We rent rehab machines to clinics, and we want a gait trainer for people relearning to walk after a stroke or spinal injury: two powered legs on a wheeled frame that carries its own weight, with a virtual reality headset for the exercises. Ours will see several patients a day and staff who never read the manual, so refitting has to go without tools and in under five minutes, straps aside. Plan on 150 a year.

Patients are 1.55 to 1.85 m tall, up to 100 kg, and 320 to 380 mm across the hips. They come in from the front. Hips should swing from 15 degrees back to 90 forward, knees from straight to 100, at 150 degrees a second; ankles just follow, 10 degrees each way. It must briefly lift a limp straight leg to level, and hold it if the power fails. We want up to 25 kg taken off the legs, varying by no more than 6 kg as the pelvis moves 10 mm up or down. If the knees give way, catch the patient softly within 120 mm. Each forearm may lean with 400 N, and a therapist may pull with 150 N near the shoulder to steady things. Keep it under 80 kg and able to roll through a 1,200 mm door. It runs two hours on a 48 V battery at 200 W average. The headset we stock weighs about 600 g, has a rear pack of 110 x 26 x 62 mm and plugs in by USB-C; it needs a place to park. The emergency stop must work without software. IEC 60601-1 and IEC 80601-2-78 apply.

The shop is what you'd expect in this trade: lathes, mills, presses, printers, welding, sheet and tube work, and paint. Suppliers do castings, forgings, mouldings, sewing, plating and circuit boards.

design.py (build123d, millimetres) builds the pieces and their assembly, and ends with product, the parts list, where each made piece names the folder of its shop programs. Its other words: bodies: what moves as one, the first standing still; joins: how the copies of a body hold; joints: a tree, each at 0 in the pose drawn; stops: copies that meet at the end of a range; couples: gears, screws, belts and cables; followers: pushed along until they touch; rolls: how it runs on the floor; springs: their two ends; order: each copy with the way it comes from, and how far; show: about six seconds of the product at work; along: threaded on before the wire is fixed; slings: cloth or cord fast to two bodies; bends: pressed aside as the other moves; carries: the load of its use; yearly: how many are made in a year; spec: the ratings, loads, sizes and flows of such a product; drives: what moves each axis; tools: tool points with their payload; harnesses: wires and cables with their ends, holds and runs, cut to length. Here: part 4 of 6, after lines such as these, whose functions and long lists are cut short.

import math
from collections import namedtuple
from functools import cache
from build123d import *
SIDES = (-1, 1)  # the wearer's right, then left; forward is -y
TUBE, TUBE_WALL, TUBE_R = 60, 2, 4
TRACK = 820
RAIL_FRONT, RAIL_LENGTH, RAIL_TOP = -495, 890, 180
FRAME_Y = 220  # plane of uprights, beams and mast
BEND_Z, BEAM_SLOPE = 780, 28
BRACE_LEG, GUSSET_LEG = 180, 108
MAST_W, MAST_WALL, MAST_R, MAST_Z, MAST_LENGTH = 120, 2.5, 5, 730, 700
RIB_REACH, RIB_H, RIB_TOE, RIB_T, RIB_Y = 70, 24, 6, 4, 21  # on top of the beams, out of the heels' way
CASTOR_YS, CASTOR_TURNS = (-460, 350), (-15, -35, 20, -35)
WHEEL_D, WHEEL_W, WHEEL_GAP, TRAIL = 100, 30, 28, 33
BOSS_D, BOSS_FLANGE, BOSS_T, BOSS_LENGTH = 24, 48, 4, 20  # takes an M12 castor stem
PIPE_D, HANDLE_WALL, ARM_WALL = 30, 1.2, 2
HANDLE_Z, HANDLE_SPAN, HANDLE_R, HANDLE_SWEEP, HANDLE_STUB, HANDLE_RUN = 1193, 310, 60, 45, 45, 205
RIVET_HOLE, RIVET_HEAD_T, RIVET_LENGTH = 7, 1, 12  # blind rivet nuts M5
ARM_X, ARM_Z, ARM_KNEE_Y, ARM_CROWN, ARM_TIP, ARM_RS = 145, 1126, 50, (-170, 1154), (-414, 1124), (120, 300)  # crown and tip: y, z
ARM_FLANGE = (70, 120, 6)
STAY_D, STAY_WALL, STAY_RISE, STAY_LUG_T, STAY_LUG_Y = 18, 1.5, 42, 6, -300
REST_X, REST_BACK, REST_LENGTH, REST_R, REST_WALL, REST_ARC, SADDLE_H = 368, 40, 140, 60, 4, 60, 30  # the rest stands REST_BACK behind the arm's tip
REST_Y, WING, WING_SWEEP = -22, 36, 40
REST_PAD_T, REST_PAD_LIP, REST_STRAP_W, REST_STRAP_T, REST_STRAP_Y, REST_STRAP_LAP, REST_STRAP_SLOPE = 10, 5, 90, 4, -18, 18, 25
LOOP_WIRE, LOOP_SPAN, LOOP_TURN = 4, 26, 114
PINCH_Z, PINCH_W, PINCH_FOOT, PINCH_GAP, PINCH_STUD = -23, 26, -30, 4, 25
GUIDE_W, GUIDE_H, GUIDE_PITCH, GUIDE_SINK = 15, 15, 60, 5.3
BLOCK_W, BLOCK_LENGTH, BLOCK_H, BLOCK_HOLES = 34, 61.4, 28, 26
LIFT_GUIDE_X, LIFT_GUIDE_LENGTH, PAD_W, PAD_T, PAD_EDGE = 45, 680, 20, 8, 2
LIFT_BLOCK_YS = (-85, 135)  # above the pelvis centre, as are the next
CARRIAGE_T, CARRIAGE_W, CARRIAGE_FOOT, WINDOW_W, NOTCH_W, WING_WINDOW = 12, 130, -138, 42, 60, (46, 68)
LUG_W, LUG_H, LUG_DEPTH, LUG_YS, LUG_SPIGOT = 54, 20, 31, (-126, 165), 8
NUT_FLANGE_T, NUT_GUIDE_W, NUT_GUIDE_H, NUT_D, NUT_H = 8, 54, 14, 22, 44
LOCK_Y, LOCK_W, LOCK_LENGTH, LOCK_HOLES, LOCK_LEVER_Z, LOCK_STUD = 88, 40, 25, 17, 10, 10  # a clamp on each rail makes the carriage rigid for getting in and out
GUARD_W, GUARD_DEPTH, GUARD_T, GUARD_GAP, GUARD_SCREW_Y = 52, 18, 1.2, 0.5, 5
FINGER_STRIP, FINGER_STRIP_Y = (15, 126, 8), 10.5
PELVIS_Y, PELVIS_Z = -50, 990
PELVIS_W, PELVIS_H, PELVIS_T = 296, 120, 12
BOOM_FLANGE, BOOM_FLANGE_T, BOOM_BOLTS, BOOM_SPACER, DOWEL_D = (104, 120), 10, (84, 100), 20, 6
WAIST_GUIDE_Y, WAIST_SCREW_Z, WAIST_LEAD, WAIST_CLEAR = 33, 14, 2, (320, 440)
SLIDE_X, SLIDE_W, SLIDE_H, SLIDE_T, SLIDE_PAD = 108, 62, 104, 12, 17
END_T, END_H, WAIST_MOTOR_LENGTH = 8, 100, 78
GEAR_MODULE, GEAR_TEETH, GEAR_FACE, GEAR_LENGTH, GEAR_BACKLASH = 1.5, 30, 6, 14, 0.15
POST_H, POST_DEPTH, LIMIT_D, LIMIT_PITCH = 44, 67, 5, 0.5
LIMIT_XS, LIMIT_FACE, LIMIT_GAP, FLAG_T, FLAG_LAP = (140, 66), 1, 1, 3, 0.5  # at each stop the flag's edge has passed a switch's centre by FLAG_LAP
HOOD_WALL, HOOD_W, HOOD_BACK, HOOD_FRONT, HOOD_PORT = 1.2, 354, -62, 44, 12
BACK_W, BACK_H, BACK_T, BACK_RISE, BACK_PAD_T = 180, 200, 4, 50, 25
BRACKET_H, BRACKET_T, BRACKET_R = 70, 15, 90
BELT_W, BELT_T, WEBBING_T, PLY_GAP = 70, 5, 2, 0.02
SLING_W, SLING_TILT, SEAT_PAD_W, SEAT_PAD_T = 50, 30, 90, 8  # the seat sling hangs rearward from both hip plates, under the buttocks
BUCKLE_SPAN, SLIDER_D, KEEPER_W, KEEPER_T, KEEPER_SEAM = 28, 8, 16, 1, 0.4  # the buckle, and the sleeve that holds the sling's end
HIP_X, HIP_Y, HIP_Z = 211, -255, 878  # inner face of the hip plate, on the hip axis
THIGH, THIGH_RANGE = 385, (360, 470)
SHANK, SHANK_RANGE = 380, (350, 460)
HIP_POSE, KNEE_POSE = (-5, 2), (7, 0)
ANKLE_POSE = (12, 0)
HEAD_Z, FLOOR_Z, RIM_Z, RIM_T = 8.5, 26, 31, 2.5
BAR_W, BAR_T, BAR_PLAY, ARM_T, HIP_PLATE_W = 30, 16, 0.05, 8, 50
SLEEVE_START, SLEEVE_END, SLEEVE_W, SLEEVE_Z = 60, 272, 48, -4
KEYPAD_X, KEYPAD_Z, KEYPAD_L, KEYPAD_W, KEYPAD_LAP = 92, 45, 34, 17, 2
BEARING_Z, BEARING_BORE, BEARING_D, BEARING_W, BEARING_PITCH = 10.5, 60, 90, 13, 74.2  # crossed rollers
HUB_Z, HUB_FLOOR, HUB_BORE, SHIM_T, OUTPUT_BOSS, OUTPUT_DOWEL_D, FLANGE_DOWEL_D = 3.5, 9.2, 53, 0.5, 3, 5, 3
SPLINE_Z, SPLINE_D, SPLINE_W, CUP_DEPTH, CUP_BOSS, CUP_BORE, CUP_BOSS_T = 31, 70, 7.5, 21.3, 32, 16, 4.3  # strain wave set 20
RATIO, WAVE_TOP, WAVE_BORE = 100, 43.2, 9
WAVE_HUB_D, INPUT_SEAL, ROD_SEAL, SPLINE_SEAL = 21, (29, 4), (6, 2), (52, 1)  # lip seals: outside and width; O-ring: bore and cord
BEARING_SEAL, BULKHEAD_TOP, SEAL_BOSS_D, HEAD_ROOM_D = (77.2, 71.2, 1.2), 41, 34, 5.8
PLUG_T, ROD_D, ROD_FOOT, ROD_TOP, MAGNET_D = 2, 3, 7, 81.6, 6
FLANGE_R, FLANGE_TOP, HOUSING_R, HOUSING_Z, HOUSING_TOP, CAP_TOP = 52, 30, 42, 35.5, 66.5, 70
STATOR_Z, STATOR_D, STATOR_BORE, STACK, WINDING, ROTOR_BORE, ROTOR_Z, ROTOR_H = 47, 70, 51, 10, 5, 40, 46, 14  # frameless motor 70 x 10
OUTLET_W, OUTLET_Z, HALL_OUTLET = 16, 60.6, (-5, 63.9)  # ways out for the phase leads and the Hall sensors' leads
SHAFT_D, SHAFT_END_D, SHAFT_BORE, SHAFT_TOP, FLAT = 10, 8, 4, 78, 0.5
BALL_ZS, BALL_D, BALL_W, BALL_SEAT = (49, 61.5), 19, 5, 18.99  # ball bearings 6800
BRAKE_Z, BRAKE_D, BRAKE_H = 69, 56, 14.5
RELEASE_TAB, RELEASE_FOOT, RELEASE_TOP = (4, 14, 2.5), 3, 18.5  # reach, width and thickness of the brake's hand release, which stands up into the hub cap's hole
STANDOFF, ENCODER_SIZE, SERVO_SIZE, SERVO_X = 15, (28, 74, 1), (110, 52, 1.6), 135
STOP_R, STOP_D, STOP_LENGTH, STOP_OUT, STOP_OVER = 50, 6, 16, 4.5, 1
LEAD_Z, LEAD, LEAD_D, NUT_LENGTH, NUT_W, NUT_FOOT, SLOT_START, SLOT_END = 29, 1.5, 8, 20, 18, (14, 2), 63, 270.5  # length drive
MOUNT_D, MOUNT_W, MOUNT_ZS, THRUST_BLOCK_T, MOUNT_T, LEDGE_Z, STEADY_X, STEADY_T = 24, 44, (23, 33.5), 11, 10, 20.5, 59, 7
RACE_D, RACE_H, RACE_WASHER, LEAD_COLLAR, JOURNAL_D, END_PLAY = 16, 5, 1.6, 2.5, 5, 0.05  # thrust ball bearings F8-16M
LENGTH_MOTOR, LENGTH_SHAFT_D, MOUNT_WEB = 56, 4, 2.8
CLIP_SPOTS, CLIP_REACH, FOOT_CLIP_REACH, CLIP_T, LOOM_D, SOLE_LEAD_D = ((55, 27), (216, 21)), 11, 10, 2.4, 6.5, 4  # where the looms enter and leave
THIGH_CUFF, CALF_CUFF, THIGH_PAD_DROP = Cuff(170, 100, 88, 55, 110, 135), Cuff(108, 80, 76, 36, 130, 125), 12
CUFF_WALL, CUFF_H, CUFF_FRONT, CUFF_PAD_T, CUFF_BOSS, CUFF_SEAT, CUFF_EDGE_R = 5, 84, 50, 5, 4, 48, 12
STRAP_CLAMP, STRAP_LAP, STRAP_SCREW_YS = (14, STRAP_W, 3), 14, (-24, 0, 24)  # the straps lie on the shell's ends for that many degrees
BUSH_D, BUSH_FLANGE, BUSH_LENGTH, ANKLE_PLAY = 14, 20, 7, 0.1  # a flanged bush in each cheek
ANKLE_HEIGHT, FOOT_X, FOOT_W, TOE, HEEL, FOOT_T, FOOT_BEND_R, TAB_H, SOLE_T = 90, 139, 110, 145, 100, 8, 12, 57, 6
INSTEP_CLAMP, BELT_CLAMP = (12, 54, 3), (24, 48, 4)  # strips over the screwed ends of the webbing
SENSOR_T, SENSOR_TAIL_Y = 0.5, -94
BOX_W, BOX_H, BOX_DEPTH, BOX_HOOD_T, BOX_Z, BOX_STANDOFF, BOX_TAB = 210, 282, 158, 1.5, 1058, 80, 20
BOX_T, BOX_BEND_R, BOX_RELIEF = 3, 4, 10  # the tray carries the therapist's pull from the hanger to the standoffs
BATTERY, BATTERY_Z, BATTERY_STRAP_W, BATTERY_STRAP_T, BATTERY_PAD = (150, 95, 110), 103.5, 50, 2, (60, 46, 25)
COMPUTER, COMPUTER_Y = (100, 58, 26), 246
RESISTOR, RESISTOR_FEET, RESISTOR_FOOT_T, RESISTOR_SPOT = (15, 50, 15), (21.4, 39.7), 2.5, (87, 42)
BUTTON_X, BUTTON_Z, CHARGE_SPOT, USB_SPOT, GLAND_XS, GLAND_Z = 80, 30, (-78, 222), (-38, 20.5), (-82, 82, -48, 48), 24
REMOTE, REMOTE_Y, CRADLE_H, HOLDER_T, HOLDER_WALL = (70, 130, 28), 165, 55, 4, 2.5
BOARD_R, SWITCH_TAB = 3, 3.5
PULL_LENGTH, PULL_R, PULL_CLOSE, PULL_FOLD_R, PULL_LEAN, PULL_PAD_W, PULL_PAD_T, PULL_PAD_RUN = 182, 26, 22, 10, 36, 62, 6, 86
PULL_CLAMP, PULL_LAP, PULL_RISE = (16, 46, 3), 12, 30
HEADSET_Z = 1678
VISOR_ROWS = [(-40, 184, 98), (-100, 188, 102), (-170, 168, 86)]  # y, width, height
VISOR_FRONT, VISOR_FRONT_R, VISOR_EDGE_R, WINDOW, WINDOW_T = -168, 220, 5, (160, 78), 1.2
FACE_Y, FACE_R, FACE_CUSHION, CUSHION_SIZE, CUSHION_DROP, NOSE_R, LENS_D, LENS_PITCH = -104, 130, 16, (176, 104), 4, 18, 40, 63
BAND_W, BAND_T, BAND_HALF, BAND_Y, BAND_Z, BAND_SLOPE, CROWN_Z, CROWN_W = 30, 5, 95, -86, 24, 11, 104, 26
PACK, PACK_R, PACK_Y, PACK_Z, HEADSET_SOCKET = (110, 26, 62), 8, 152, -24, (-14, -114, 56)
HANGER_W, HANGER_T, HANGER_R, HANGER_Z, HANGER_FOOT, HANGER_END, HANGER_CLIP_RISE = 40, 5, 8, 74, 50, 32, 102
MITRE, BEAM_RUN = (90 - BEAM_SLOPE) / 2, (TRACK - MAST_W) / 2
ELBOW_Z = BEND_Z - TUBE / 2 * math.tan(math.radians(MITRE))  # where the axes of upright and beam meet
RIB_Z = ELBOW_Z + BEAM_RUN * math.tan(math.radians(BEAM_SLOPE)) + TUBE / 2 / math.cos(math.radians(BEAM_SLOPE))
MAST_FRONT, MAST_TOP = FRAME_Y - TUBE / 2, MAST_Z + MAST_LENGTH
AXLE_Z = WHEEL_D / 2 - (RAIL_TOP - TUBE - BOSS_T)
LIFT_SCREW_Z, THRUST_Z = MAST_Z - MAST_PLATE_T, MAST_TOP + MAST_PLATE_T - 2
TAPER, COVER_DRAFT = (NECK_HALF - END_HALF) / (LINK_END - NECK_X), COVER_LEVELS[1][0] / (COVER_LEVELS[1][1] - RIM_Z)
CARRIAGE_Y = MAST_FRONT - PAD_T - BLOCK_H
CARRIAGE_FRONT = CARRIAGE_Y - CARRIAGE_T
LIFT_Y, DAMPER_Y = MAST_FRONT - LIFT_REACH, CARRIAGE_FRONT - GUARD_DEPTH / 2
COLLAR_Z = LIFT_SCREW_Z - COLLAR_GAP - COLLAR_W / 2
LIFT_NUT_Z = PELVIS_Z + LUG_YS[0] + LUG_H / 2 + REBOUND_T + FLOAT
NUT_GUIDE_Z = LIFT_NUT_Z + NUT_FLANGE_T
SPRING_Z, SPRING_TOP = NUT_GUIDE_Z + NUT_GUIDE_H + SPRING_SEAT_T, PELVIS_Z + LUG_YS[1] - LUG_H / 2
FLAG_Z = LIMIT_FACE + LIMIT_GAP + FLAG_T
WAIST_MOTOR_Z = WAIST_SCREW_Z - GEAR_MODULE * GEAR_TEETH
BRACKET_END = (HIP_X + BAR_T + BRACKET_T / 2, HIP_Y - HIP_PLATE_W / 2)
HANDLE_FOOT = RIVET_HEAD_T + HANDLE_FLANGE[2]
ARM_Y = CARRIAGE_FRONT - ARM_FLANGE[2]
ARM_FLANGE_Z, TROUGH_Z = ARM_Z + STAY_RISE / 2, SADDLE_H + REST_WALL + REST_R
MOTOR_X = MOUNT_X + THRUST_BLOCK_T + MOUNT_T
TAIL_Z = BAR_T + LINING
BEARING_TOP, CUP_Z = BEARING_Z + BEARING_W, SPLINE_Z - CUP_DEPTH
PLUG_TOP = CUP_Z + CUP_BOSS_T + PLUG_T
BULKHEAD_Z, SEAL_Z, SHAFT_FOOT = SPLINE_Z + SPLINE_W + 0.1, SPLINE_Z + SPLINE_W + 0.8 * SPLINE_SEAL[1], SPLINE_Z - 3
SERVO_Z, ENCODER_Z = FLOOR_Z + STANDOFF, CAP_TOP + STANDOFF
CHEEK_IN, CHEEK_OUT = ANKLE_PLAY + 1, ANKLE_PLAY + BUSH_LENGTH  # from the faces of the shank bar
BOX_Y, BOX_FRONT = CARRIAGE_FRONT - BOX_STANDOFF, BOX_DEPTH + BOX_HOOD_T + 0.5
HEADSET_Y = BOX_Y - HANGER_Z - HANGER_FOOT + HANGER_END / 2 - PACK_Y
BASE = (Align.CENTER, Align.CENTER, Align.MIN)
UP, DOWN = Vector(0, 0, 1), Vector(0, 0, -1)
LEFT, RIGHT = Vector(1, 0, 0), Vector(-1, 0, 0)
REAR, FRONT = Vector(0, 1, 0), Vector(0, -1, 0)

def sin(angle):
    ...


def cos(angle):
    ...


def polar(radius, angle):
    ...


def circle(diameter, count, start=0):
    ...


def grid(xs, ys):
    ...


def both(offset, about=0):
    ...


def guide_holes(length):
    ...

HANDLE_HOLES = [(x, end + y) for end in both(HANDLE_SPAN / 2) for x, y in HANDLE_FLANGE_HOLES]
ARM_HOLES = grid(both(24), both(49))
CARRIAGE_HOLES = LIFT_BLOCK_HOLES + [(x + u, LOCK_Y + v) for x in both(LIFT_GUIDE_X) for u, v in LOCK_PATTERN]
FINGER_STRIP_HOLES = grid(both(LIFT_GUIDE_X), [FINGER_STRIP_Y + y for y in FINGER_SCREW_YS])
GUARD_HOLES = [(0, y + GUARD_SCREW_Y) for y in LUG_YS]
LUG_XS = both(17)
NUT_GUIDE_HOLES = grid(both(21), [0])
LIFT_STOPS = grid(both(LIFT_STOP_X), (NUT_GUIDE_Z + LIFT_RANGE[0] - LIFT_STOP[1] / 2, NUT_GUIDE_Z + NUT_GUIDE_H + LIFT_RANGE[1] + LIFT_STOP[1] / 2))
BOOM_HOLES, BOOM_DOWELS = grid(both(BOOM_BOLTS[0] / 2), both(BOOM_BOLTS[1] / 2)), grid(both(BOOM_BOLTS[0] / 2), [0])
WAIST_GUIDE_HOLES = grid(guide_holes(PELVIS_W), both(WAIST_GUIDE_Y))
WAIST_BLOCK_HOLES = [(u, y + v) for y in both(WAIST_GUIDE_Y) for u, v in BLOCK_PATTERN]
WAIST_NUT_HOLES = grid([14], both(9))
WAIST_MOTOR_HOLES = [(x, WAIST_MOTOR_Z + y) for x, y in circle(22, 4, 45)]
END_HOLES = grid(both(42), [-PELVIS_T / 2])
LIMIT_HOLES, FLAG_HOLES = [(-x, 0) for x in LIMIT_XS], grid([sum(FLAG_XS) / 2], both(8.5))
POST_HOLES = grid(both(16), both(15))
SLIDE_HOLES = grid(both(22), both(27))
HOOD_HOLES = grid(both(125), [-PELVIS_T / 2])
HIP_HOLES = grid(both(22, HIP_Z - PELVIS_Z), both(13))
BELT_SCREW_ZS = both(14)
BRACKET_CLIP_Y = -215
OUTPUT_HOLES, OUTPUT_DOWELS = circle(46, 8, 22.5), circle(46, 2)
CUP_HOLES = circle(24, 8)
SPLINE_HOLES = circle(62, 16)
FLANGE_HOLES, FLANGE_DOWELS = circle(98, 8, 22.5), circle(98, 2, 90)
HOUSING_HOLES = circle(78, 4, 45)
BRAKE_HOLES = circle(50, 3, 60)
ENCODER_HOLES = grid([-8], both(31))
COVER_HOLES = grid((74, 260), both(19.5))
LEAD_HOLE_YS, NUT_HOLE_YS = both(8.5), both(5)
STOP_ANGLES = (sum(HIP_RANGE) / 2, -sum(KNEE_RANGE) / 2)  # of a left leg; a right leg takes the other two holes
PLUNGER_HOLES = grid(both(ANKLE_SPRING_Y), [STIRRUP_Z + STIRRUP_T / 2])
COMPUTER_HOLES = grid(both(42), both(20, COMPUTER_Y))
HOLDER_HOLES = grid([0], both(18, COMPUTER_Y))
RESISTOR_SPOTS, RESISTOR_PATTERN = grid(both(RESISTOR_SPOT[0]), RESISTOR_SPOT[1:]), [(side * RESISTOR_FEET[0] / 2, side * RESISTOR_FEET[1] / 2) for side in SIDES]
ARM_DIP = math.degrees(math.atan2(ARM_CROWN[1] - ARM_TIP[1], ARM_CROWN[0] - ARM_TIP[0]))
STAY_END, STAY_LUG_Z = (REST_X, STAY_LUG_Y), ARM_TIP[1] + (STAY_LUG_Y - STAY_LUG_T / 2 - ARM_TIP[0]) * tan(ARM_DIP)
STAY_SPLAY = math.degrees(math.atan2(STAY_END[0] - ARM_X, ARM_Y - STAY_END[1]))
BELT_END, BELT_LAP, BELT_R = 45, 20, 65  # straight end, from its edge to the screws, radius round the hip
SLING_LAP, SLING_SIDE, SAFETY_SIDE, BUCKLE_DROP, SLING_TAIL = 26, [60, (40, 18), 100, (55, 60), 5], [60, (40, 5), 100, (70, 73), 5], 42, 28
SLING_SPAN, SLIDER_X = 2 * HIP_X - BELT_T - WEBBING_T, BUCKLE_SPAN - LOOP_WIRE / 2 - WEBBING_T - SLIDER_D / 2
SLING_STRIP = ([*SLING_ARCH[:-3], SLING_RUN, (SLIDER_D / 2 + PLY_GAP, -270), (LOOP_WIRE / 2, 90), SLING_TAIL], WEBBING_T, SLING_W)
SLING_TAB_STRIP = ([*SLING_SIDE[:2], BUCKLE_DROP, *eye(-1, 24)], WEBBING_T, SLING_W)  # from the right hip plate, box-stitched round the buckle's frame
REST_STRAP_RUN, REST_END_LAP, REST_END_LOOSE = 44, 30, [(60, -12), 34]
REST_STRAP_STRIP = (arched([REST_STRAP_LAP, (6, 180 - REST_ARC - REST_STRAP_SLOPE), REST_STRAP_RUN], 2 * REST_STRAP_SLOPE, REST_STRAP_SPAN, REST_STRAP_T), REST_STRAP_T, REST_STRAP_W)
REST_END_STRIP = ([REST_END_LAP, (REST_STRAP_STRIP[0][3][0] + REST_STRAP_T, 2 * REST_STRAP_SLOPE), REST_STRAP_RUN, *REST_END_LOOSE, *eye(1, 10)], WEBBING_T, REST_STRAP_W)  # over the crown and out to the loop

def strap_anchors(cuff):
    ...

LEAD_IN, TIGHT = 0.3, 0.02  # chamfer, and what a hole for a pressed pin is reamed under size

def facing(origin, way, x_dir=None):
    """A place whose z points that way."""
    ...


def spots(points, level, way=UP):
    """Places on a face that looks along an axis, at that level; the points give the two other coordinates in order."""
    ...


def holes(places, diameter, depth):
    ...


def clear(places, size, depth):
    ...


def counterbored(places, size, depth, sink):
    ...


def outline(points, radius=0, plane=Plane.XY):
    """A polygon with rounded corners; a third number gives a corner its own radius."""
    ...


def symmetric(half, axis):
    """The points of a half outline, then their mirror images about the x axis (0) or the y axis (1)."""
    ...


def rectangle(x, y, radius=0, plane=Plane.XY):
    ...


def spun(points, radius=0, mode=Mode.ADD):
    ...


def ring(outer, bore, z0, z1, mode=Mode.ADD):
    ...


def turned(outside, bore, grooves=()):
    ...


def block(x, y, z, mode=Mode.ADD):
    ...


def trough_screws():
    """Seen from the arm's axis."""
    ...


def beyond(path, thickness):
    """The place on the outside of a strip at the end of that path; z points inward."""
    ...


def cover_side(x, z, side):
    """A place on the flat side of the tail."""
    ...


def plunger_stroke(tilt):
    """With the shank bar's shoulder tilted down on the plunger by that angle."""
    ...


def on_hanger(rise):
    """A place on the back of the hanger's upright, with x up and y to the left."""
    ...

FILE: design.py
def make_waist_nut():
    with BuildPart() as nut:
        block((0, 28), both(13), (FLAG_Z, BLOCK_H))
        holes(spots([(0, WAIST_SCREW_Z)], 0, RIGHT), 10.04, 28)
        holes(spots(WAIST_NUT_HOLES, BLOCK_H), 4, 8)
        holes(spots(FLAG_HOLES, FLAG_Z, DOWN), 3, 7)
    return nut.part


def make_waist_motor():
    with BuildPart() as motor:
        spun([(0, -WAIST_MOTOR_LENGTH), (13.5, -WAIST_MOTOR_LENGTH), (13.5, -30), (14, -30), (14, 0), (5.98, 0), (5.98, 2), (3.02, 2), (3.02, -8), (0, -8)])
        holes(spots(circle(22, 4, 45), 0), 3, 5)
    return motor.part


def make_waist_motor_shaft():
    with BuildPart() as shaft:
        ring(6, 0, -8, END_T + 1 + GEAR_LENGTH)
        block((3 - FLAT, 4), both(4), (END_T + 3, 30), Mode.SUBTRACT)
    return shaft.part


def make_output_bearing(outer):
    """A ring of the crossed roller bearing; the rollers are drawn as a ridge on the inner one."""
    p, rim = BEARING_PITCH / 2 + (0.25 if outer else -0.25), (BEARING_D if outer else BEARING_BORE) / 2
    track = [(BEARING_PITCH / 2 + 0.05 * outer + r, BEARING_W / 2 + z) for r, z in ((0.2, 3.3), (3.5, 0), (0.2, -3.3))]
    with BuildPart() as race:
        spun([(p, 0), (rim, 0, 0.6), (rim, BEARING_W, 0.6), (p, BEARING_W), *track])
        for z in (0, BEARING_W):
            ring(*BEARING_SEAL[:2], *both(BEARING_SEAL[2], z), Mode.SUBTRACT)
    return race.part


def make_circular_spline():
    with BuildPart() as spline:
        turned([(SPLINE_D / 2, 0), (SPLINE_D / 2, SPLINE_W)], [(25.45, 0), (25.45, SPLINE_W)])
        holes(spots(SPLINE_HOLES, SPLINE_W), 3.5, SPLINE_W)
    return spline.part


def make_flexspline():
    low, boss = -CUP_DEPTH, CUP_BOSS / 2
    with BuildPart() as cup:
        spun([(CUP_BORE / 2, low), (boss, low), (boss, low + 0.3), (22.8, low + 0.3), (24.9, low + 2.4), (24.9, -0.6), (25.2, 0), (25.2, SPLINE_W), (24.3, SPLINE_W),
              (24.3, low + 2.7), (22.5, low + 0.9), (boss, low + 0.9), (boss, low + CUP_BOSS_T), (CUP_BORE / 2, low + CUP_BOSS_T)])
        clear(spots(CUP_HOLES, low + CUP_BOSS_T), 5, CUP_BOSS_T)
    return cup.part


def make_wave_generator():
    """Goes on the shaft with sealant; the input seal runs on its hub."""
    top = WAVE_TOP - SPLINE_Z
    with BuildPart() as plug:
        spun([(WAVE_BORE / 2, 0), (24.1, 0), (24.1, 7.2), (22.2, 7.2), (22.2, 5), (19.4, 5), (19.4, 7.2), (WAVE_HUB_D / 2, 7.2), (WAVE_HUB_D / 2, top), (WAVE_BORE / 2, top)])
        for x in both(WAVE_BORE / 2):
            block(both(FLAT, x), both(3), (0, top - 1))
    return plug.part


def make_stator():
    with BuildPart() as stack:
        ring(STATOR_D, STATOR_BORE, 0, STACK)
        with PolarLocations(STATOR_BORE / 2, 18):
            Box(2.4, 1.2, 2 * STACK, mode=Mode.SUBTRACT)
    return stack.part


def make_windings():
    with BuildPart() as windings:
        for z in (-WINDING, STACK):
            revolve(rectangle((STATOR_BORE / 2 + 1.3, STATOR_D / 2 - 2), (z, z + WINDING), 1.5, Plane.XZ), Axis.Z)
    return windings.part


def make_hall_board():
    """Lies on the upper windings; three sensors reach down beside the rotor's magnets."""
    top, bore = STACK + WINDING, STATOR_BORE / 2
    with BuildPart() as board:
        ring(STATOR_D - 6.2, STATOR_BORE + 0.8, top, top + 1.2)
        split(bisect_by=Plane.YZ)
        block((28, 30), both(3, HALL_OUTLET[0]), (top, top + 2.5))
        with Locations(*[Rot(Z=angle) * Pos(bore + 0.65, 0, STACK + 0.2) for angle in (-12, 0, 12)]):
            Box(1, 2.8, WINDING + 0.6, align=BASE)
    return board.part


def make_brake():
    with BuildPart() as brake:
        spun([(21.5, 0), (BRAKE_D / 2, 0), (BRAKE_D / 2, BRAKE_H), (8, BRAKE_H), (8, 4.6), (21.5, 4.6), (21.5, 2.4), (9, 2.4), (9, 0.8), (21.5, 0.8)])
        counterbored(spots(BRAKE_HOLES, BRAKE_H), 2.5, BRAKE_H, 6)
    return brake.part


def make_brake_lever():
    """Pushed outward by a fingertip beside the encoder board, it lifts the armature with no power; let go, it springs back and the brake holds again."""
    reach, width, thickness = RELEASE_TAB
    root, tip, knee = BRAKE_D / 2, BRAKE_D / 2 + reach, RELEASE_FOOT + thickness
    with BuildPart() as lever:
        extrude(outline([(root, RELEASE_FOOT), (tip, RELEASE_FOOT, 3), (tip, RELEASE_TOP), (tip - thickness, RELEASE_TOP), (tip - thickness, knee), (root, knee)], 0, Plane.XZ), width / 2, both=True)
    return lever.part


def make_brake_disc():
    with BuildPart() as disc:
        spun([(SHAFT_END_D / 2, 1), (7, 1), (7, 2.45), (21, 2.45), (21, 4.55), (7, 4.55), (7, 9), (SHAFT_END_D / 2, 9)])
        block((SHAFT_END_D / 2 - FLAT, 5), both(3), (1, 9))
    return disc.part


def make_length_motor():
    with BuildPart() as motor:
        spun([(0, -LENGTH_MOTOR), (10.7, -LENGTH_MOTOR), (10.7, -24), (11, -24), (11, 0), (4.98, 0), (4.98, 2), (LENGTH_SHAFT_D / 2 + 0.02, 2), (LENGTH_SHAFT_D / 2 + 0.02, -10), (0, -10)])
        holes(spots(grid(LEAD_HOLE_YS, [0]), 0), 2, 4)
    return motor.part


def flatted_shaft(play, end):
    with BuildPart() as shaft:
        ring(LENGTH_SHAFT_D + 2 * play, 0, -10, end)
        block((LENGTH_SHAFT_D / 2 - FLAT + play, 3), both(3), (2, end), Mode.SUBTRACT)
    return shaft.part


def make_length_motor_shaft():
    return flatted_shaft(0, MOUNT_T)


def make_length_screw():
    """Its collar lies between two thrust bearings; the motor's flatted shaft slides in its end. z = 0 is the motor's face."""
    with BuildPart() as screw:
        ring(LEAD_D - TIGHT, 0, 2.5, MOTOR_X - SLOT_START)
        ring(RACE_D - 1, 0, MOUNT_T, MOUNT_T + LEAD_COLLAR)
        ring(JOURNAL_D, 0, MOUNT_T, MOTOR_X - STEADY_X + STEADY_T / 2)
        add(flatted_shaft(0.01, MOUNT_T + 1), mode=Mode.SUBTRACT)
    return screw.part


def make_length_nut():
    foot = BAR_T - NUT_FOOT[1]
    with BuildPart() as nut:
        extrude(rectangle(both(NUT_FOOT[0] / 2), both(NUT_W / 2), 4, Plane.XY.offset(foot)), LEAD_Z - foot)
        extrude(rectangle(both(NUT_LENGTH / 2), both(NUT_W / 2), 4, Plane.XY.offset(TAIL_Z)), LEAD_Z + 6 - TAIL_Z)
        holes(spots([(0, LEAD_Z)], NUT_LENGTH / 2, LEFT), LEAD_D + TIGHT, NUT_LENGTH)
        holes(spots(grid([0], NUT_HOLE_YS), foot, DOWN), 4, 10)
    return nut.part


def make_keypad():
    with BuildPart() as keypad:
        for inset, depth in ((0, 1.5), (2 * KEYPAD_LAP + 0.5, -5)):
            with BuildSketch():
                SlotOverall(KEYPAD_L - inset, KEYPAD_W - inset)
            extrude(amount=depth)
        with Locations(*grid(both(7.5), [0])):
            Cylinder(4.5, 2.5, align=BASE)
    return keypad.part


def make_sole_sensor():
    """A film with a force cell under ball and heel; its tail points to +x."""
    with BuildPart() as film:
        with BuildSketch():
            with Locations(*grid([0], (-105, 50))):
                Circle(20)
            add(rectangle(both(5), (-105, 50)))
            add(rectangle((0, FOOT_W / 2), both(4, SENSOR_TAIL_Y)))
        extrude(amount=SENSOR_T / 2, both=True)
    return film.part


def make_battery():
    with BuildPart() as battery:
        Box(*BATTERY, align=(Align.CENTER, Align.MIN, Align.CENTER))
        fillet(battery.edges(), 5)
    return battery.part


def make_brake_resistor():
    with BuildPart() as resistor:
        Box(*RESISTOR, align=BASE)
        chamfer(resistor.edges().filter_by(Axis.Y).group_by(Axis.Z)[-1], 3)
        for x, y in RESISTOR_PATTERN:
            extrude(rectangle(both(4, x), both(5, y), 1), RESISTOR_FOOT_T)
        holes(spots(RESISTOR_PATTERN, RESISTOR_FOOT_T), 3.2, RESISTOR_FOOT_T)
    return resistor.part


def make_computer():
    with BuildPart() as computer:
        Box(*COMPUTER, align=BASE)
        with Locations((0, 0, COMPUTER[2])), GridLocations(8, 1, 11, 1):
            Box(4, COMPUTER[1], 8, mode=Mode.SUBTRACT)
        holes(spots([(x, y - COMPUTER_Y) for x, y in COMPUTER_HOLES], 0, DOWN), 3, 6)
        holes(spots([(x, y - COMPUTER_Y) for x, y in HOLDER_HOLES], 0, DOWN), 4, 8)
    return computer.part


def make_stop_button():
    with BuildPart() as button:
        spun([(0, -20), (11, -20), (11, 0), (14.75, 0), (14.75, 11), (10, 11), (10, 20), (20, 20), (20, 39, 9), (0, 39)])
    return button.part


def make_stop_contacts():
    with BuildPart() as contacts:
        block(both(15), both(18), (-47, -14))
        holes([Pos(Z=-14)], 22, 6)
    return contacts.part


def make_power_switch():
    with BuildPart() as switch:
        spun([(0, -14), (9.85, -14), (9.85, 0), (11.5, 0), (11.5, 2), (8.3, 2), (8.3, 4.5, 2), (0, 4.5)])
        extrude(outline(symmetric([(10.4, -BOX_T), (9.6, -13)], 1), 0, Plane.XZ), 2.5, both=True)  # sprung wings
        for y in both(SWITCH_TAB):
            block(both(2.4), both(0.4, y), (-22, -14))
    return switch.part


def make_charge_socket():
    with BuildPart() as socket:
        spun([(0, -7.5), (8, -7.5), (8, -2.5), (9.5, -2.5), (9.5, 0), (8, 0), (8, 11.5), (6.6, 11.5), (6.6, 2), (0, 2)])
        with Locations(*spots(circle(7.6, 2), -12)):
            Cylinder(1, 21, align=BASE)
    return socket.part


def make_remote():
    width, height, depth = REMOTE
    with BuildPart() as remote:
        extrude(outline(symmetric([(width / 2, 0, 9), (width / 2, height, 22)], 1)), depth)
        fillet(remote.edges().group_by(Axis.Z)[-1], 8)
        extrude(rectangle(both(26), (CRADLE_H + 5, height - 15), 3), 0.5, mode=Mode.SUBTRACT)  # screen
    return remote.part


def oval(width, height, y, z=0):
    with BuildSketch(Plane.XZ.offset(-y)) as section:
        with Locations((0, z)):
            RectangleRounded(width, height, 0.46 * height)
    return section.sketch


def bowed(front, radius, mode):
    """An upright cylinder that reaches forward to that y."""
    with Locations((0, front + radius)):
        Cylinder(radius, 2 * CROWN_Z, rotation=(0, 0, 90), mode=mode)


def nose_way():
    holes([facing((0, FACE_Y + 2 * FACE_CUSHION, -VISOR_ROWS[1][2] / 2), (0, 1, 0.3))], 2 * NOSE_R, 90)


def make_headset_window():
    """Fills the lower half of the visor's bowed front."""
    with BuildPart() as window:
        extrude(oval(*WINDOW, VISOR_FRONT - 1), -40)
        split(bisect_by=Plane.XY, keep=Keep.BOTTOM)
        bowed(VISOR_FRONT - 0.3, VISOR_FRONT_R, Mode.INTERSECT)
        bowed(VISOR_FRONT + WINDOW_T, VISOR_FRONT_R, Mode.SUBTRACT)
    return window.part


@cache
def make_headset():
    """Visor, side bands and the rear pack with the battery."""
    reach = (PACK_Y - BAND_Y) / cos(BAND_SLOPE) + BAND_T / 2
    with BuildPart() as band:
        for inset, mode in ((0, Mode.ADD), (BAND_T, Mode.SUBTRACT)):
            extrude(outline(symmetric([(BAND_HALF - inset, -BAND_W), (BAND_HALF - inset, reach - inset, 72 - inset)], 1)), BAND_W, both=True, mode=mode)
        extrude(rectangle((-BAND_W / 2, reach + BAND_W), both(BAND_W / 2), BAND_W / 2 - 1, Plane.YZ), BAND_HALF, both=True, mode=Mode.INTERSECT)
        for side in SIDES:  # pivots
            with Locations(facing((side * BAND_HALF, 0, 0), RIGHT * side)):
                Cylinder(BAND_W / 2 - 3, BAND_W / 2, align=BASE)
    x, y, z = HEADSET_SOCKET
    with BuildPart() as headset:
        loft([oval(width, height, level) for level, width, height in VISOR_ROWS])
        bowed(VISOR_FRONT, VISOR_FRONT_R, Mode.INTERSECT)
        fillet(headset.faces().sort_by(Axis.Y)[0].edges(), VISOR_EDGE_R)
        bowed(FACE_Y, FACE_R, Mode.SUBTRACT)
        holes(spots(grid(both(LENS_PITCH / 2), [0]), FACE_Y + 2 * FACE_CUSHION, REAR), LENS_D, 2 * FACE_CUSHION + 4)
        add(Pos(0, BAND_Y, BAND_Z) * Rot(X=-BAND_SLOPE) * band.part)
        nose_way()
        add(make_headset_window(), mode=Mode.SUBTRACT)
        extrude(rectangle(both(16), both(2.5, VISOR_FRONT + 26), 2, Plane.XY.offset(45)), 10, mode=Mode.SUBTRACT)  # vent
        extrude(rectangle(both(9, y), (z - 12, z + 6), 4, Plane.YZ), -x, both=True)  # socket of the cable
        with BuildPart() as pack:
            block(both(PACK[0] / 2), both(PACK[1] / 2, PACK_Y), both(PACK[2] / 2, PACK_Z))
            fillet(pack.edges(), PACK_R)
    return headset.part


def make_headset_cushion():
    width, height = CUSHION_SIZE
    with BuildPart() as cushion:
        for inset, mode in ((0, Mode.ADD), (2 * FACE_CUSHION, Mode.SUBTRACT)):
            extrude(oval(width - inset, height - inset, 0, -CUSHION_DROP), -2 * FACE_Y, mode=mode)
        bowed(FACE_Y, FACE_R, Mode.INTERSECT)
        bowed(FACE_Y + FACE_CUSHION, FACE_R, Mode.SUBTRACT)
        nose_way()
    return cushion.part


def make_headset_strap():
    """Over the crown, from the visor to the rear pack."""
    with BuildPart() as strap:
        with BuildSketch(Plane.YZ):
            SlotArc(Edge.make_three_point_arc((FACE_Y - 4, HEADSET_SOCKET[2] - 2), (0, CROWN_Z), (PACK_Y, PACK_Z + PACK[2] / 2 - 2)), 2.5)
        extrude(amount=CROWN_W / 2, both=True)
        add(make_headset(), mode=Mode.SUBTRACT)
    return strap.part


# Where the copies stand. Legs: right, left. Modules: right hip, right knee, left hip, left knee.


def lying(origin, heading, toward):
    """A place with x along the heading and y toward the other direction."""
    return Plane(origin, heading, Vector(heading).cross(Vector(toward))).location


def wrapped(radius, angle):
    """The start of a strip that is wound round the z axis."""
    return facing((*polar(radius, angle), 0), (*polar(-1, angle), 0), (*polar(1, angle + 90), 0))


def on(frames, *places):
    """One set of copies for each frame."""
    return [[frame * place for place in places or [Pos()]] for frame in frames]


ARMS, LINKS, ANKLES, STIRRUPS, SOLES = [], [], [], [], []
for side, hip, knee, ankle in zip(SIDES, HIP_POSE, KNEE_POSE, ANKLE_POSE):
    ARMS.append(facing((side * HIP_X, HIP_Y, HIP_Z), LEFT * side, DOWN))
    LINKS.append(ARMS[-1] * Rot(Z=-side * hip))
    ARMS.append(LINKS[-1] * Pos(THIGH))
    LINKS.append(ARMS[-1] * Rot(Z=side * knee))
    ANKLES.append(LINKS[-1] * Pos(SHANK))
    STIRRUPS.append(ANKLES[-1] * Rot(Z=-side * ankle))
    SOLES.append(STIRRUPS[-1] * facing((ANKLE_HEIGHT - SOLE_T, 0, FOOT_X - HIP_X), RIGHT, UP * side))
MODULE_SIDES = (-1, -1, 1, 1)
EXTENSIONS = (THIGH - THIGH_RANGE[0], SHANK - SHANK_RANGE[0]) * 2
NUTS = [link * Pos(SLOT_START + NUT_LENGTH / 2 + out) for link, out in zip(LINKS, EXTENSIONS)]
SPINDLES = [link * facing((MOTOR_X, 0, LEAD_Z), RIGHT) for link in LINKS]
RACES = [Pos(Z=MOUNT_T - RACE_H), facing((0, 0, MOUNT_T + LEAD_COLLAR + RACE_H), DOWN)]
CUFF_SIZES = (THIGH_CUFF, CALF_CUFF) * 2
SHELLS = [link * facing((cuff.drop, 0, SLEEVE_Z - CUFF_BOSS - CUFF_WALL - cuff.shell_r), RIGHT * side, UP) for link, side, cuff in zip(LINKS, MODULE_SIDES, CUFF_SIZES)]
CUFFS = [shell * Pos(cuff.shell_r - cuff.limb_r) for shell, cuff in zip(SHELLS, CUFF_SIZES)]
SADDLES = [shell * facing((cuff.shell_r + CUFF_WALL + CUFF_BOSS, 0, 0), RIGHT) for shell, cuff in zip(SHELLS, CUFF_SIZES)]
ANCHORS = [[shell * wrapped(cuff.shell_r + CUFF_WALL + WEBBING_T, angle) * Rot(X=180) for angle in strap_anchors(cuff)] for shell, cuff in zip(SHELLS, CUFF_SIZES)]
STRAPS = [shell * wrapped(cuff.shell_r + CUFF_WALL + WEBBING_T, cuff.rear - STRAP_LAP) for shell, cuff in zip(SHELLS, CUFF_SIZES)]
STRAP_TABS = [shell * Rot(X=180) * wrapped(cuff.shell_r + CUFF_WALL + WEBBING_T, CUFF_FRONT - STRAP_LAP) for shell, cuff in zip(SHELLS, CUFF_SIZES)]
POSTS = [[link * Pos(x + CLIP_REACH, side * y, FLOOR_Z) for x, y in CLIP_SPOTS] for link, side in zip(LINKS, MODULE_SIDES)]
KEYPADS = [link * cover_side(KEYPAD_X, KEYPAD_Z, -side) for link, side in zip(LINKS, MODULE_SIDES)]
COVER_BLOCKS = [Pos(x, y) * Rot(Z=90 - math.copysign(90 + math.degrees(math.atan(TAPER)), y)) for x, y in COVER_HOLES]
RAILS = [lying((side * TRACK / 2, RAIL_FRONT, RAIL_TOP - TUBE / 2), REAR, RIGHT) for side in SIDES]
CASTORS = [Pos(x, y, RAIL_TOP - TUBE - BOSS_T) * Rot(Z=90 + turn) for (x, y), turn in zip(grid(both(TRACK / 2), CASTOR_YS), CASTOR_TURNS)]
HANDLES = [facing((side * MAST_W / 2, FRAME_Y, HANDLE_Z), LEFT * side) for side in SIDES]
GRIP_SPOT = (HANDLE_R * (1 - cos(HANDLE_SWEEP)) + (HANDLE_RUN + HANDLE_R) * sin(HANDLE_SWEEP), 0,
             HANDLE_FOOT + HANDLE_STUB + HANDLE_R * sin(HANDLE_SWEEP) + (HANDLE_RUN + HANDLE_R) * cos(HANDLE_SWEEP))
LIFT_GUIDES = [facing((x, MAST_FRONT - PAD_T, MAST_Z + MAST_LENGTH / 2), FRONT, UP) for x in both(LIFT_GUIDE_X)]
LOCKS = [guide * Pos(PELVIS_Z + LOCK_Y - MAST_Z - MAST_LENGTH / 2) for guide in LIFT_GUIDES]
LIFT = [Pos(0, LIFT_Y)]
CARRIAGE = [facing((0, CARRIAGE_Y, PELVIS_Z), FRONT)]
ARM_FLANGES = [facing((side * ARM_X, CARRIAGE_FRONT, ARM_FLANGE_Z), FRONT) for side in SIDES]
REST_ARMS = [lying((side * ARM_X, ARM_Y, ARM_Z), FRONT, (side * (REST_X - ARM_X), 0, ARM_CROWN[1] - ARM_Z)) for side in SIDES]
ARM_TIPS = [Pos(side * REST_X, *ARM_TIP) * Rot(X=ARM_DIP) for side in SIDES]
OUTWARD = [Rot(Z=180), Rot(Z=0)]
REST_BRACKETS = [tip * Pos(Y=REST_BACK) * turn for tip, turn in zip(ARM_TIPS, OUTWARD)]
RESTS = [tip * Pos(0, REST_BACK + REST_Y, SADDLE_H) for tip in ARM_TIPS]
REST_STRAPS = [rest * Pos(Y=REST_STRAP_Y) * turn * beyond([(REST_R, REST_ARC), WING - REST_STRAP_LAP], REST_WALL) * Pos(Z=-REST_STRAP_T) for rest, turn in zip(RESTS, OUTWARD[::-1])]
REST_ENDS = [strap * beyond(REST_STRAP_STRIP[0][:3], REST_STRAP_T) * Pos(-REST_END_LAP, 0, -WEBBING_T) for strap in REST_STRAPS]
PELVIS = [facing((0, PELVIS_Y, PELVIS_Z), FRONT)]
HALVES = [PELVIS[0] * Rot(Z=turn) for turn in (180, 0)]
SLIDES = [half * Pos(SLIDE_X) for half in HALVES]
ENDS = [half * facing((PELVIS_W / 2, 0, 0), LEFT) for half in HALVES]
GEARS = [ENDS[1] * Pos(0, WAIST_SCREW_Z, END_T + 1), ENDS[1] * Pos(0, WAIST_MOTOR_Z, END_T + 1) * Rot(Z=-90)]
BRACKET_CLIPS = [facing((side * (BRACKET_END[0] + BRACKET_T / 2), BRACKET_CLIP_Y, PELVIS_Z), LEFT * side, FRONT) for side in SIDES]
BELTS = [facing((side * HIP_X, HIP_Y + BELT_LAP, PELVIS_Z), RIGHT * side, FRONT) for side in SIDES]
BELT_CLAMPS = [belt * Pos(BELT_LAP, 0, thickness + 2 * WEBBING_T) for belt, thickness in zip(BELTS, (WEBBING_T, BELT_T))]
SLINGS = [clamp * Rot(Z=-side * (90 + SLING_TILT)) * Pos(-SLING_LAP, 0, -WEBBING_T) for clamp, side in zip(BELT_CLAMPS, SIDES)]
BUCKLE = [SLINGS[0] * beyond(SLING_TAB_STRIP[0][:3], WEBBING_T) * Pos(Z=-LOOP_WIRE / 2)]
BOX = [facing((0, BOX_Y, BOX_Z), FRONT)]
BUTTON = [BOX[0] * facing((BUTTON_X, BOX_H, BUTTON_Z), REAR)]
HEADSET = [Pos(0, HEADSET_Y, HEADSET_Z)]
HANGER = [facing((0, BOX_Y - HANGER_Z, BOX_Z + BOX_H), UP, FRONT)]
PULL = [HANGER[0] * on_hanger(PULL_RISE) * Rot(Z=-PULL_LEAN)]
PINS = [ankle * facing((0, 0, BAR_T + CHEEK_OUT + ANKLE_PLAY), DOWN) for ankle in ANKLES]
PLUNGERS = [[stirrup * facing((plunger_stroke(tilt), *hole), LEFT) for hole, tilt in zip(PLUNGER_HOLES, both(pose))] for stirrup, pose in zip(STIRRUPS, ANKLE_POSE)]

PLACES = {
    "Rail": on(RAILS),
    "Upright": on([lying((side * TRACK / 2, FRAME_Y, RAIL_TOP), UP, LEFT * side) for side in SIDES]),
    "Brace": on([lying((side * TRACK / 2, MAST_FRONT - BRACE_LEG, RAIL_TOP), REAR + UP, FRONT + UP) for side in SIDES]),
    "Beam": on([lying((side * TRACK / 2, FRAME_Y, ELBOW_Z), (-side * cos(BEAM_SLOPE), 0, sin(BEAM_SLOPE)), UP) for side in SIDES]),
    "Gusset": on([lying((side * (TRACK - TUBE) / 2, FRAME_Y, 2 * ELBOW_Z - BEND_Z - GUSSET_LEG), (-side * sin(MITRE), 0, cos(MITRE)), UP) for side in SIDES]),
    "Mast": on([Pos(0, FRAME_Y, MAST_Z)]),
    "Mast rib": on([lying((side * MAST_W / 2, FRAME_Y, RIB_Z), LEFT * side, UP) for side in SIDES], *[Pos(Z=z) for z in both(RIB_Y, -RIB_T / 2)]),
    "Mast head": on(LIFT, Pos(Z=MAST_TOP)),
    "Mast foot": on(LIFT, Pos(Z=LIFT_SCREW_Z)),
    "Rail pad": on(LIFT_GUIDES),
    "Tube plug": on(RAILS, facing((0, 0, 0), RIGHT), facing((RAIL_LENGTH, 0, 0), LEFT)),
    "Castor boss": on(CASTORS, Pos(Z=BOSS_T)),
    "Castor stem": on(CASTORS),
    "Castor body": on(CASTORS),
    "Castor wheels": on(CASTORS, facing((TRAIL, 0, AXLE_Z), REAR)),
    "Castor rivet": on(CASTORS, facing((TRAIL, 0, AXLE_Z), REAR)),
    "Rivet nut": on(HANDLES, *spots(HANDLE_HOLES, 0)),
    "Handle flange": on(HANDLES, *[Pos(0, y, RIVET_HEAD_T) for y in both(HANDLE_SPAN / 2)]),
    "Handle": on(HANDLES, lying((0, -HANDLE_SPAN / 2, HANDLE_FOOT), UP, LEFT)),
    "Handle stud": on(HANDLES[:1], facing((HANDLE_R * (1 - cos(HANDLE_SWEEP / 2)), (PIPE_D - HANDLE_SPAN) / 2, HANDLE_FOOT + HANDLE_STUB + HANDLE_R * sin(HANDLE_SWEEP / 2)), REAR)),
    "Grip": on(HANDLES, facing(GRIP_SPOT, REAR)),
    "Handle screw": on(HANDLES, *spots(HANDLE_HOLES, HANDLE_FOOT)),

    "Lift rail": on(LIFT_GUIDES),
    "Lift rail screw": on(LIFT_GUIDES, *spots(grid(guide_holes(LIFT_GUIDE_LENGTH), [0]), GUIDE_H - GUIDE_SINK)),
    "Lift block": on(LIFT_GUIDES, *[Pos(PELVIS_Z + y - MAST_Z - MAST_LENGTH / 2) for y in LIFT_BLOCK_YS]),
    "Float lock": on(LOCKS),
    "Lock lever": [[lock * facing((0, -side * LOCK_W / 2, LOCK_LEVER_Z), FRONT * side, RIGHT)] for lock, side in zip(LOCKS, SIDES)],
    "Lift stop": [spots(LIFT_STOPS, MAST_FRONT, FRONT)],
    "Lift screw": on(LIFT, Pos(Z=LIFT_SCREW_Z)),
    "Lift collar": on(LIFT, Pos(Z=COLLAR_Z)),
    "Collar set screw": on(LIFT, facing((13.98, 0, COLLAR_Z), LEFT)),
    "Upper lift bush": on(LIFT, Pos(Z=MAST_TOP)),
    "Lower lift bush": on(LIFT, facing((0, 0, LIFT_SCREW_Z), DOWN)),
    "Thrust bearing seat": on(LIFT, Pos(Z=THRUST_Z)),
    "Thrust bearing washer": on(LIFT, Pos(Z=THRUST_Z)),
    "Handwheel": on(LIFT, Pos(Z=THRUST_Z + 14)),

    "Handwheel set screw": on(LIFT, facing((13, 0, THRUST_Z + 23), LEFT)),
    "Lift nut": on(LIFT, Pos(Z=LIFT_NUT_Z)),
    "Nut guide": on(LIFT, Pos(Z=NUT_GUIDE_Z)),
    "Nut guide screw": on(LIFT, *spots(NUT_GUIDE_HOLES, NUT_GUIDE_Z + NUT_GUIDE_H)),
    "Spring sleeve": on(LIFT, Pos(Z=SPRING_Z)),
    "Float spring": on(LIFT, Pos(Z=SPRING_Z)),
    "Float lug": [[Pos(0, CARRIAGE_Y, PELVIS_Z + y) for y in LUG_YS]],
    "Float buffer": on(LIFT, Pos(Z=SPRING_TOP - LUG_SPIGOT)),
    "Rebound buffer": on(LIFT, Pos(Z=PELVIS_Z + LUG_YS[0] + LUG_H / 2)),
    "Float damper": [[Pos(0, DAMPER_Y, SPRING_TOP)]],
    "Damper rod": [[Pos(0, DAMPER_Y, NUT_GUIDE_Z + NUT_GUIDE_H)]],
    "Guard block": on(CARRIAGE, *spots(grid([0], LUG_YS), CARRIAGE_T)),
    "Lug screw": on(CARRIAGE, *spots(grid(LUG_XS, LUG_YS), CARRIAGE_T + GUARD_DEPTH)),
    "Float guard": on(CARRIAGE, Pos(Z=CARRIAGE_T)),
    "Float guard screw": on(CARRIAGE, *spots(GUARD_HOLES, CARRIAGE_T + GUARD_DEPTH + GUARD_T)),
    "Finger strip": on(CARRIAGE, *spots(grid(both(LIFT_GUIDE_X), [FINGER_STRIP_Y]), 0, DOWN)),
    "Finger strip screw": on(CARRIAGE, *spots(FINGER_STRIP_HOLES, -FINGER_STRIP[2], DOWN)),
    "Carriage plate": on(CARRIAGE),
    "Carriage screw": on(CARRIAGE, *spots(CARRIAGE_HOLES, CARRIAGE_T)),

    "Arm flange": on(ARM_FLANGES),
    "Arm screw": on(ARM_FLANGES, *spots(ARM_HOLES, ARM_FLANGE[2])),
    "Right arm": on(REST_ARMS[:1]),
    "Left arm": on(REST_ARMS[1:]),
    "Arm cap": on(ARM_TIPS, facing((0, 0, 0), FRONT)),
    "Stay": on([lying((side * ARM_X, ARM_Y, ARM_Z + STAY_RISE), (side * sin(STAY_SPLAY), -cos(STAY_SPLAY), 0), LEFT * side) for side in SIDES]),
    "Stay lug": on(spots(grid(both(REST_X), [STAY_LUG_Z]), STAY_LUG_Y, FRONT)),
    "Rest bracket": on(REST_BRACKETS),
    "Clamp lever": on(REST_BRACKETS, facing((-PINCH_W / 2, 0, PINCH_Z), RIGHT, DOWN)),
    "Rest trough": on(RESTS),
    "Trough screw": on(REST_BRACKETS, *trough_screws()),
    "Rest pad": on(RESTS, Pos(Z=REST_WALL)),
    "Rest strap": on(REST_STRAPS),
    "Rest strap end": on(REST_ENDS),
    "Strap loop": on(REST_ENDS, beyond(REST_END_STRIP[0][:5], WEBBING_T) * Pos(Z=WEBBING_T + LOOP_WIRE / 2) * Rot(Y=-LOOP_TURN)),

    "Boom spacer": on(CARRIAGE, *spots(BOOM_DOWELS, CARRIAGE_T)),
    "Spacer screw": on(CARRIAGE, *spots(BOOM_HOLES, 0, DOWN)),
    "Spacer dowel": on(CARRIAGE, *spots(BOOM_DOWELS, CARRIAGE_T + BOOM_SPACER + 8, DOWN)),
    "Boom flange": [[CARRIAGE[0] * Pos(Z=CARRIAGE_T + BOOM_SPACER), PELVIS[0] * facing((0, 0, -PELVIS_T), DOWN)]],
    "Boom": on([lying((0, CARRIAGE_FRONT - BOOM_SPACER - BOOM_FLANGE_T, PELVIS_Z), FRONT, UP)]),
    "Boom screw": on(PELVIS, *spots(BOOM_HOLES, 0)),
    "Boom dowel": on(PELVIS, *spots(BOOM_DOWELS, -PELVIS_T - 8)),
    "Pelvis plate": on(PELVIS),
    "Waist rail": on([PELVIS[0] * Pos(Y=y) for y in both(WAIST_GUIDE_Y)]),
    "Waist block": on([PELVIS[0] * Pos(Y=y) for y in both(WAIST_GUIDE_Y)], *[Pos(x) for x in both(SLIDE_X)]),
    "Waist rail screw": on(PELVIS, *spots(WAIST_GUIDE_HOLES, GUIDE_H - GUIDE_SINK)),
    "Waist screw": on(PELVIS, facing((0, 0, WAIST_SCREW_Z), LEFT)),
    "Waist nut": on(SLIDES),
    "End block": on(ENDS),
    "End block screw": on(ENDS, *spots(END_HOLES, END_T)),
    "Waist bush": on(ENDS, facing((0, WAIST_SCREW_Z, 0), DOWN)),
    "Waist motor": on(ENDS[1:], Pos(Y=WAIST_MOTOR_Z)),
    "Waist motor shaft": on(ENDS[1:], Pos(Y=WAIST_MOTOR_Z) * Rot(Z=-90)),
    "Waist motor screw": on(ENDS[1:], *spots(WAIST_MOTOR_HOLES, END_T)),
    "Waist gear": on(GEARS),
    "Gear set screw": on(GEARS, facing((9 - FLAT, 0, (GEAR_FACE + GEAR_LENGTH) / 2), LEFT)),
    "Limit switch": on(PELVIS, *spots(LIMIT_HOLES, LIMIT_FACE, DOWN)),
    "Limit switch nut": on(PELVIS, *spots(LIMIT_HOLES, -PELVIS_T, DOWN)),
    "Limit flag": on(SLIDES[:1], facing((0, 0, FLAG_Z), DOWN)),
    "Flag screw": on(SLIDES[:1], *spots(FLAG_HOLES, FLAG_Z - FLAG_T, DOWN)),
    "Slide plate": on(SLIDES, Pos(Z=BLOCK_H)),
    "Slide screw": on(SLIDES, *spots(WAIST_BLOCK_HOLES + WAIST_NUT_HOLES, BLOCK_H + 8)),
    "Hip bracket": on(SLIDES, lying((-SLIDE_W / 2, 0, BLOCK_H + SLIDE_PAD + BRACKET_T / 2), LEFT, UP)),
    "Bracket screw": on(SLIDES, *spots(SLIDE_HOLES, BLOCK_H + SLIDE_PAD + BRACKET_T)),
    "Bracket clip": on(BRACKET_CLIPS, Pos(-CLIP_REACH)),
    "Bracket clip screw": on(BRACKET_CLIPS, Pos(Z=CLIP_T)),
    "Back post": on(PELVIS),
    "Post screw": on(PELVIS, *spots(POST_HOLES, -PELVIS_T, DOWN)),
    "Back plate": on(PELVIS, Pos(Z=POST_DEPTH)),
    "Back plate screw": on(PELVIS, *spots(POST_HOLES, POST_DEPTH + BACK_T)),
    "Back pad": on(PELVIS, Pos(Z=POST_DEPTH + BACK_T)),
    "Pelvis hood": on(HALVES),
    "Pelvis hood screw": on(HALVES, *spots(HOOD_HOLES, PELVIS_H / 2 + HOOD_WALL, REAR)),
    "Hood grommet": on(PELVIS, *spots(grid(GLAND_XS[2:], [0]), HOOD_BACK + HOOD_WALL / 2)),
    "Belt tab": on(BELTS[:1]),
    "Waist belt": on(BELTS[1:]),
    "Sling tab": on(SLINGS[:1]),
    "Sling buckle": on(BUCKLE),
    "Buckle bar": on(BUCKLE, Pos(SLIDER_X)),
    "Seat sling": on(SLINGS[1:]),
    "Sling keeper": on(SLINGS[1:], beyond(SLING_STRIP[0], WEBBING_T) * Pos(-KEEPER_W / 2, KEEPER_SEAM / 2, WEBBING_T + KEEPER_T) * Rot(Z=90) * Rot(X=180)),
    "Safety sling": on(SLINGS[1:], Pos(Z=-WEBBING_T)),
    "Seat pad": on(SLINGS[1:], beyond(SLING_SIDE, WEBBING_T) * Pos(Z=WEBBING_T)),
    "Belt clamp": on(BELT_CLAMPS),
    "Belt screw": on(BELT_CLAMPS, *spots(grid([0], BELT_SCREW_ZS), BELT_CLAMP[2])),

    "Hip plate": on(ARMS[::2]),
    "Hip screw": on(ARMS[::2], *spots(HIP_HOLES, BAR_T + BRACKET_T)),
    "Thigh bar": on(ARMS[1::2]),
    "Output screw": on(ARMS, *spots(OUTPUT_HOLES, -OUTPUT_BOSS, DOWN)),
    "Output dowel": on(ARMS, *spots(OUTPUT_DOWELS, -OUTPUT_BOSS)),
    "Output hub": on(ARMS),
    "Output bearing inner ring": on(ARMS, Pos(Z=BEARING_Z)),
    "Cup shim": on(ARMS, Pos(Z=HUB_FLOOR)),
    "Flexspline": on(ARMS, Pos(Z=SPLINE_Z)),
    "Cup plug": on(ARMS),
    "Cup screw": on(ARMS, *spots(CUP_HOLES, PLUG_TOP)),
    "Encoder rod": on(ARMS),
    "Magnet cup": on(ARMS),
    "Output magnet": on(ARMS, Pos(Z=ROD_TOP)),

    "Link": on(LINKS),
    "Stop pin": on([link * Pos(*polar(STOP_R, side * angle), HEAD_Z - STOP_OUT) for link, side, angle in zip(LINKS, MODULE_SIDES, STOP_ANGLES * 2)]),
    "Output bearing outer ring": on(LINKS, Pos(Z=BEARING_Z)),
    "Output bearing seal": on(LINKS, Pos(Z=BEARING_Z), facing((0, 0, BEARING_TOP), DOWN)),
    "Gear flange": on(LINKS),
    "Flange dowel": on(LINKS, *spots(FLANGE_DOWELS, FLANGE_TOP - 10)),
    "Flange screw": on(LINKS, *spots(FLANGE_HOLES, FLANGE_TOP)),
    "Circular spline": on(LINKS, Pos(Z=SPLINE_Z)),
    "Spline screw": on(LINKS, *spots(SPLINE_HOLES, SPLINE_Z + SPLINE_W)),
    "Housing seal": on(LINKS, Pos(Z=HOUSING_Z - 1)),
    "Spline seal": on(LINKS, Pos(Z=(SPLINE_Z + SPLINE_W + SEAL_Z) / 2)),
    "Input seal": on(LINKS, Pos(Z=SEAL_Z)),
    "Motor housing": on(LINKS),
    "Stator": on(LINKS, Pos(Z=STATOR_Z)),
    "Windings": on(LINKS, Pos(Z=STATOR_Z)),
    "Hall sensors": on(LINKS, Pos(Z=STATOR_Z)),
    "Lead grommet": on(LINKS),
    "Motor cap": on(LINKS),
    "Housing screw": on(LINKS, *spots(HOUSING_HOLES, CAP_TOP)),
    "Rotor bearing outer ring": on(LINKS, *[Pos(Z=z) for z in BALL_ZS]),
    "Rotor bearing inner ring": on(LINKS, *[Pos(Z=z) for z in BALL_ZS]),
    "Motor shaft": on(LINKS),
    "Rotor hub": on(LINKS),
    "Rotor": on(LINKS, Pos(Z=ROTOR_Z)),
    "Wave generator": on(LINKS, Pos(Z=SPLINE_Z)),
    "Rod seal": on(LINKS, Pos(Z=SHAFT_FOOT)),
    "Wave circlip": on(LINKS, Pos(Z=SPLINE_Z - 1)),
    "Bearing circlip": on(LINKS, Pos(Z=BALL_ZS[1] + BALL_W)),
    "Brake": on(LINKS, Pos(Z=BRAKE_Z)),
    "Brake lever": on(LINKS, Pos(Z=BRAKE_Z) * Rot(Z=180)),
    "Brake disc": on(LINKS, Pos(Z=BRAKE_Z)),
    "Brake screw": on(LINKS, *spots(BRAKE_HOLES, BRAKE_Z + BRAKE_H - 6)),
    "Encoder standoff": on(LINKS, *spots(ENCODER_HOLES, CAP_TOP)),
    "Encoder board": on(LINKS, facing((0, 0, ENCODER_Z + ENCODER_SIZE[2]), DOWN)),
